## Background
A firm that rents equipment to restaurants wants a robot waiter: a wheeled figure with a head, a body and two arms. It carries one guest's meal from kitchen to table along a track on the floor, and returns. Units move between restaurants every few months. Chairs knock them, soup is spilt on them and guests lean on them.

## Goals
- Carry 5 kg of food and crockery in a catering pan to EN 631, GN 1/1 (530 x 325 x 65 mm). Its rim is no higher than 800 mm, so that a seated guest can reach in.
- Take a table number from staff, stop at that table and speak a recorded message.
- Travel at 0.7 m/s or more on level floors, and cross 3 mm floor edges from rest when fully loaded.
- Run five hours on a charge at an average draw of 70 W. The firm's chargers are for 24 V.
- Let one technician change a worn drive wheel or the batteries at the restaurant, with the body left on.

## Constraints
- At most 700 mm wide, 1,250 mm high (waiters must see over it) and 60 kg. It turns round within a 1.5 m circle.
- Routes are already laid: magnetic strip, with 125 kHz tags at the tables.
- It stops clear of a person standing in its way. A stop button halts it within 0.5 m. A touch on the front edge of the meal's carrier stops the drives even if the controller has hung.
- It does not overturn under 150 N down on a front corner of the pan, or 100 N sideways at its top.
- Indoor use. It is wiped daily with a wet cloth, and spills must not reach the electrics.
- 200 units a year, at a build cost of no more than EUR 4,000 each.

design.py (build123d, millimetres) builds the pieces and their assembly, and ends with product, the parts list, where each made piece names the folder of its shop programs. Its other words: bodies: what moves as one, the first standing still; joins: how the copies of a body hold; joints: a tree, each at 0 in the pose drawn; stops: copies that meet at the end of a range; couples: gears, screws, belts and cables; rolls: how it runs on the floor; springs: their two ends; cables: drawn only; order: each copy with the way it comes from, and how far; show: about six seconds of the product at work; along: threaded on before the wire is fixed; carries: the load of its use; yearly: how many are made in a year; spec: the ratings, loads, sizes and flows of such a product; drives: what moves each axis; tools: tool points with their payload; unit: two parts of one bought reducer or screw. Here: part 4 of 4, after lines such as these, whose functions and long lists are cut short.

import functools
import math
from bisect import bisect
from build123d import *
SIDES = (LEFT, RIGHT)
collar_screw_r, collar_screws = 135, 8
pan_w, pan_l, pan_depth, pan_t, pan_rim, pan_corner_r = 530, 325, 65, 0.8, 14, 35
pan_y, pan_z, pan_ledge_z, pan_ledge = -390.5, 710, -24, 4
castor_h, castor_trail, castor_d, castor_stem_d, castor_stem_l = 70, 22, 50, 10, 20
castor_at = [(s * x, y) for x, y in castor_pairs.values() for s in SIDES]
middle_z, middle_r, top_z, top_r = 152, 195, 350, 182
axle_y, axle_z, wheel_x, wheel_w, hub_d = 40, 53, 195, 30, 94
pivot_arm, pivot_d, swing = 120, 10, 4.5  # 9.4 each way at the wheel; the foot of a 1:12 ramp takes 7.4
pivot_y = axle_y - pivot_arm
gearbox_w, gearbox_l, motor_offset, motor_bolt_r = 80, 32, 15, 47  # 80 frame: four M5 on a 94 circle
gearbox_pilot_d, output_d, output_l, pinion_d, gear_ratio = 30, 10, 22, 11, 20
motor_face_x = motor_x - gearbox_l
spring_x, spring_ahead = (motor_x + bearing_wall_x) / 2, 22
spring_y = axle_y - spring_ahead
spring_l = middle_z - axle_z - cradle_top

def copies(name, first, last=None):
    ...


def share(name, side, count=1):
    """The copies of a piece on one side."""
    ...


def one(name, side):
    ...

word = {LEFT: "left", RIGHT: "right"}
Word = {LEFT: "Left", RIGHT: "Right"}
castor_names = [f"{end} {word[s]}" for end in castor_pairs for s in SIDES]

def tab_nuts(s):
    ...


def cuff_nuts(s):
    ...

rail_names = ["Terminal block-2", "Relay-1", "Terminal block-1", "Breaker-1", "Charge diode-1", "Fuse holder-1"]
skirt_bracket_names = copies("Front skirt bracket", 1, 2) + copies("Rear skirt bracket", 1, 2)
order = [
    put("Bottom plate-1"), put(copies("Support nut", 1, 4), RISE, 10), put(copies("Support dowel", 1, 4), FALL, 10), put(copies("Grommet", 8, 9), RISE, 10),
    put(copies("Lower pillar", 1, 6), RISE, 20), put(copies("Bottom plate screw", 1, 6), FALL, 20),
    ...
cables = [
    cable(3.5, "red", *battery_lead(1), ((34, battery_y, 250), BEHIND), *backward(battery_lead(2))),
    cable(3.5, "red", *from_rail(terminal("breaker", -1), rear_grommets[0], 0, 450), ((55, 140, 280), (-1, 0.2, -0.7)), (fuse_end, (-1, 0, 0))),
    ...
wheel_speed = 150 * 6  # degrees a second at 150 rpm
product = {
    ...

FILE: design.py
    "joins": [
        *[join for s in SIDES for join in (
            *[[name, f"{Word[s]} cradle-1", "weld"] for name in (f"{Word[s]} bearing wall-1", one("Spring seat", s))],  # MIG fillets on the outside
            *[[name, "Bottom plate-1", "press"] for name in share("Support dowel", s, 2) + share("Support nut", s, 2)],
            *[[name, one("Battery", s), "press"] for name in share("Terminal boot", s, 2)],
            *[[bush_copy, wall, "press"] for bush_copy, wall in zip(share("Bush", s, 2), (f"{Word[s]} cradle-1", f"{Word[s]} bearing wall-1"))],
            *[[ring_copy, one("Wheel shaft", s), "press"] for ring_copy in share("Bearing inner ring", s, 2)],
            [one("Tyre", s), one("Wheel hub", s), "overmould"],
            # Arm: TIG fillets; the cover's seams are ground flush
            [one("Arm flange", s), one("Shoulder stub", s), "weld"], [f"{Word[s]} arm frame-1", one("Shoulder stub", s), "weld"], [f"{Word[s]} arm core-1", one("Arm flange", s), "weld"],
            [f"{Word[s]} arm top-1", one("Arm side", s), "weld"], [f"{Word[s]} arm bottom-1", one("Arm side", s), "weld"],
            *[[name, f"{Word[s]} arm frame-1", "press"] for name in tab_nuts(s)], *[[name, one("Cuff", s), "press"] for name in cuff_nuts(s)],
            [one("Beam flange", s), "Shoulder beam-1", "weld"], *[[dowel_copy, one("Beam flange", s), "press"] for dowel_copy in share("Dowel", s, 2)],
            [one("Core plug", s), f"{Word[s]} arm core-1", "glue"], [one("Side trim", s), "Pan-1", "clamp"], [one("Corner bumper", s), "Front trim-1", "glue"], [one("Pan pad", s), f"{Word[s]} hand-1", "glue"],
            [one("Pan sensor", s), one("Corner bumper", s), "glue"],
        )],
        *[join for k, bracket in enumerate(skirt_bracket_names, 1) for join in ([f"Bracket nut-{k}", bracket, "press"], [f"Skirt pad-{k}", bracket, "glue"])],
        *[[f"Torso pad-{k}", f"Torso guide-{k}", "glue"] for k in range(1, 5)], *[[f"Buffer-{k + 2}", f"Spring guide-{k}", "press"] for k in (1, 2)],
        # Column: MIG fillets
        *[[name, other, "weld"] for name in copies("Upright", 1, 4) for other in ("Column foot-1", "Shoulder beam-1")],
        *[["Neck post-1", other, "weld"] for other in ("Shoulder beam-1", "Neck plate-1", "Neck flange-1")],
        *[["Board panel-1", name, "weld"] for name in ("Upright-2", "Upright-4")],
        ["Neck liner-1", "Neck flange-1", "glue"], ["Neck seal-1", "Collar plate-1", "glue"],
        *[[name, "Top deck-1", "press"] for name in copies("Clinch nut", 1, 8)], *[[name, "Middle deck-1", "press"] for name in copies("Clinch nut", 9, 10)],
        *[[name, "Rail-1", "snap"] for name in rail_names],
        *[[name, owner, "press"] for piece, count, owner in (("Hatch insert", 4, "Torso-1"), ("Door insert", 4, "Skirt-1"), ("Collar insert", collar_screws, "Collar-1"), ("Head insert", 4, "Head ring-1"))
          for name in copies(piece, 1, count)],
        *[[name, "Torso-1", "glue"] for name in ("Chest display-1", "Sonar-1", "Keypad-1")],
        ["Visor-1", "Head front-1", "glue"], ["Head ring-1", "Head front-1", "glue"], ["Microphone-1", "Head back-1", "glue"], ["Collar gasket-1", "Collar-1", "glue"],
        ["Clamp pad-1", "Battery clamp-1", "glue"], ["Clamp pad-2", "Rear battery clamp-1", "glue"], ["Edge switch-1", "Front trim-1", "glue"], ["Touch strip-1", "Front trim-1", "glue"],
        ["Waist seal-1", "Skirt-1", "glue"], ["Door seal-1", "Battery door-1", "glue"], ["Hatch seal-1", "Hatch-1", "glue"], ["Vent hood-1", "Hatch-1", "glue"],
        ["Front trim-1", "Pan-1", "clamp"], ["Tray-1", "Pan-1", "rests"], ["Dish-1", "Tray-1", "rests"], ["Bowl-1", "Tray-1", "rests"], ["Bowl lid-1", "Bowl-1", "rests"],
    ],
    "joints": [
        *[joint for s in SIDES for joint in (
            {"name": f"{word[s]} suspension", "type": "hinge", "on": "frame", "moves": f"{word[s]} cradle", "at": [s * spring_x, pivot_y, axle_z], "axis": [1, 0, 0], "range": [-swing, swing]},
            {"name": f"{word[s]} wheel", "type": "hinge", "on": f"{word[s]} cradle", "moves": f"{word[s]} wheel", "at": [s * (wheel_x + wheel_w / 2), axle_y, axle_z], "axis": [1, 0, 0]},
            {"name": f"{word[s]} rotor", "type": "hinge", "on": f"{word[s]} cradle", "moves": f"{word[s]} rotor", "at": [s * motor_face_x, axle_y, axle_z + motor_offset], "axis": [1, 0, 0]})],
        *[joint for name, (x, y) in zip(castor_names, castor_at) for joint in (
            {"name": f"{name} swivel", "type": "hinge", "on": "frame", "moves": f"{name} fork", "at": [x, y, castor_h - 10], "axis": [0, 0, 1]},
            {"name": f"{name} roller", "type": "hinge", "on": f"{name} fork", "moves": f"{name} roller", "at": [x, y + castor_trail, castor_d / 2], "axis": [1, 0, 0]})],
    ],
    "stops": [{"joint": f"{word[s]} suspension", "at": at, "between": [f"{Word[s]} cradle-1", f"Buffer-{k + upper}"]} for k, s in enumerate(SIDES, 1) for at, upper in ((swing, 2), (-swing, 0))],
    "couples": [{"follows": f"{word[s]} rotor", "drive": f"{word[s]} wheel", "ratio": gear_ratio, "between": [one("Gearbox input", s), one("Gearbox output", s)], "unit": True} for s in SIDES],
    "springs": [{"copy": one("Spring", s), "from": [f"{word[s]} cradle", [s * spring_x, spring_y, middle_z - spring_l]], "to": ["frame", [s * spring_x, spring_y, middle_z]]} for s in SIDES],
    "drives": [{"joint": f"{word[s]} wheel", "by": [one("Motor case", s), one("Motor rotor", s)], "rated": 2.3, "peak": 4.7, "speed": wheel_speed, "brake": False} for s in SIDES],
    "rolls": {"along": [0, -1, 0], "wheels": [*[[f"{word[s]} wheel", one("Tyre", s)] for s in SIDES], *[[f"{name} roller", f"Castor wheel-{k}"] for k, name in enumerate(castor_names, 1)]]},
    "tools": [{"on": "Pan-1", "at": [0, pan_y, pan_z - pan_depth], "payload_kg": 5}],
    "carries": [{"on": ["Pan-1"], "newtons": 50}],
    "cables": cables,
    "order": order,
    "show": [
        {"light": True, "seconds": 0.5},
        {"move": {"roll": 800}, "seconds": 2.2},
        {"light": True, "seconds": 1},
        {"move": {"roll": 730, **{f"{name} swivel": 180 for name in castor_names}}, "seconds": 0.7},
        {"move": {"roll": 0}, "seconds": 2},
    ],
    "spec": {"grams": 48500, "size": [635, None, 1105], "volts": 24, "watts": 70, "run_hours": 5},
}
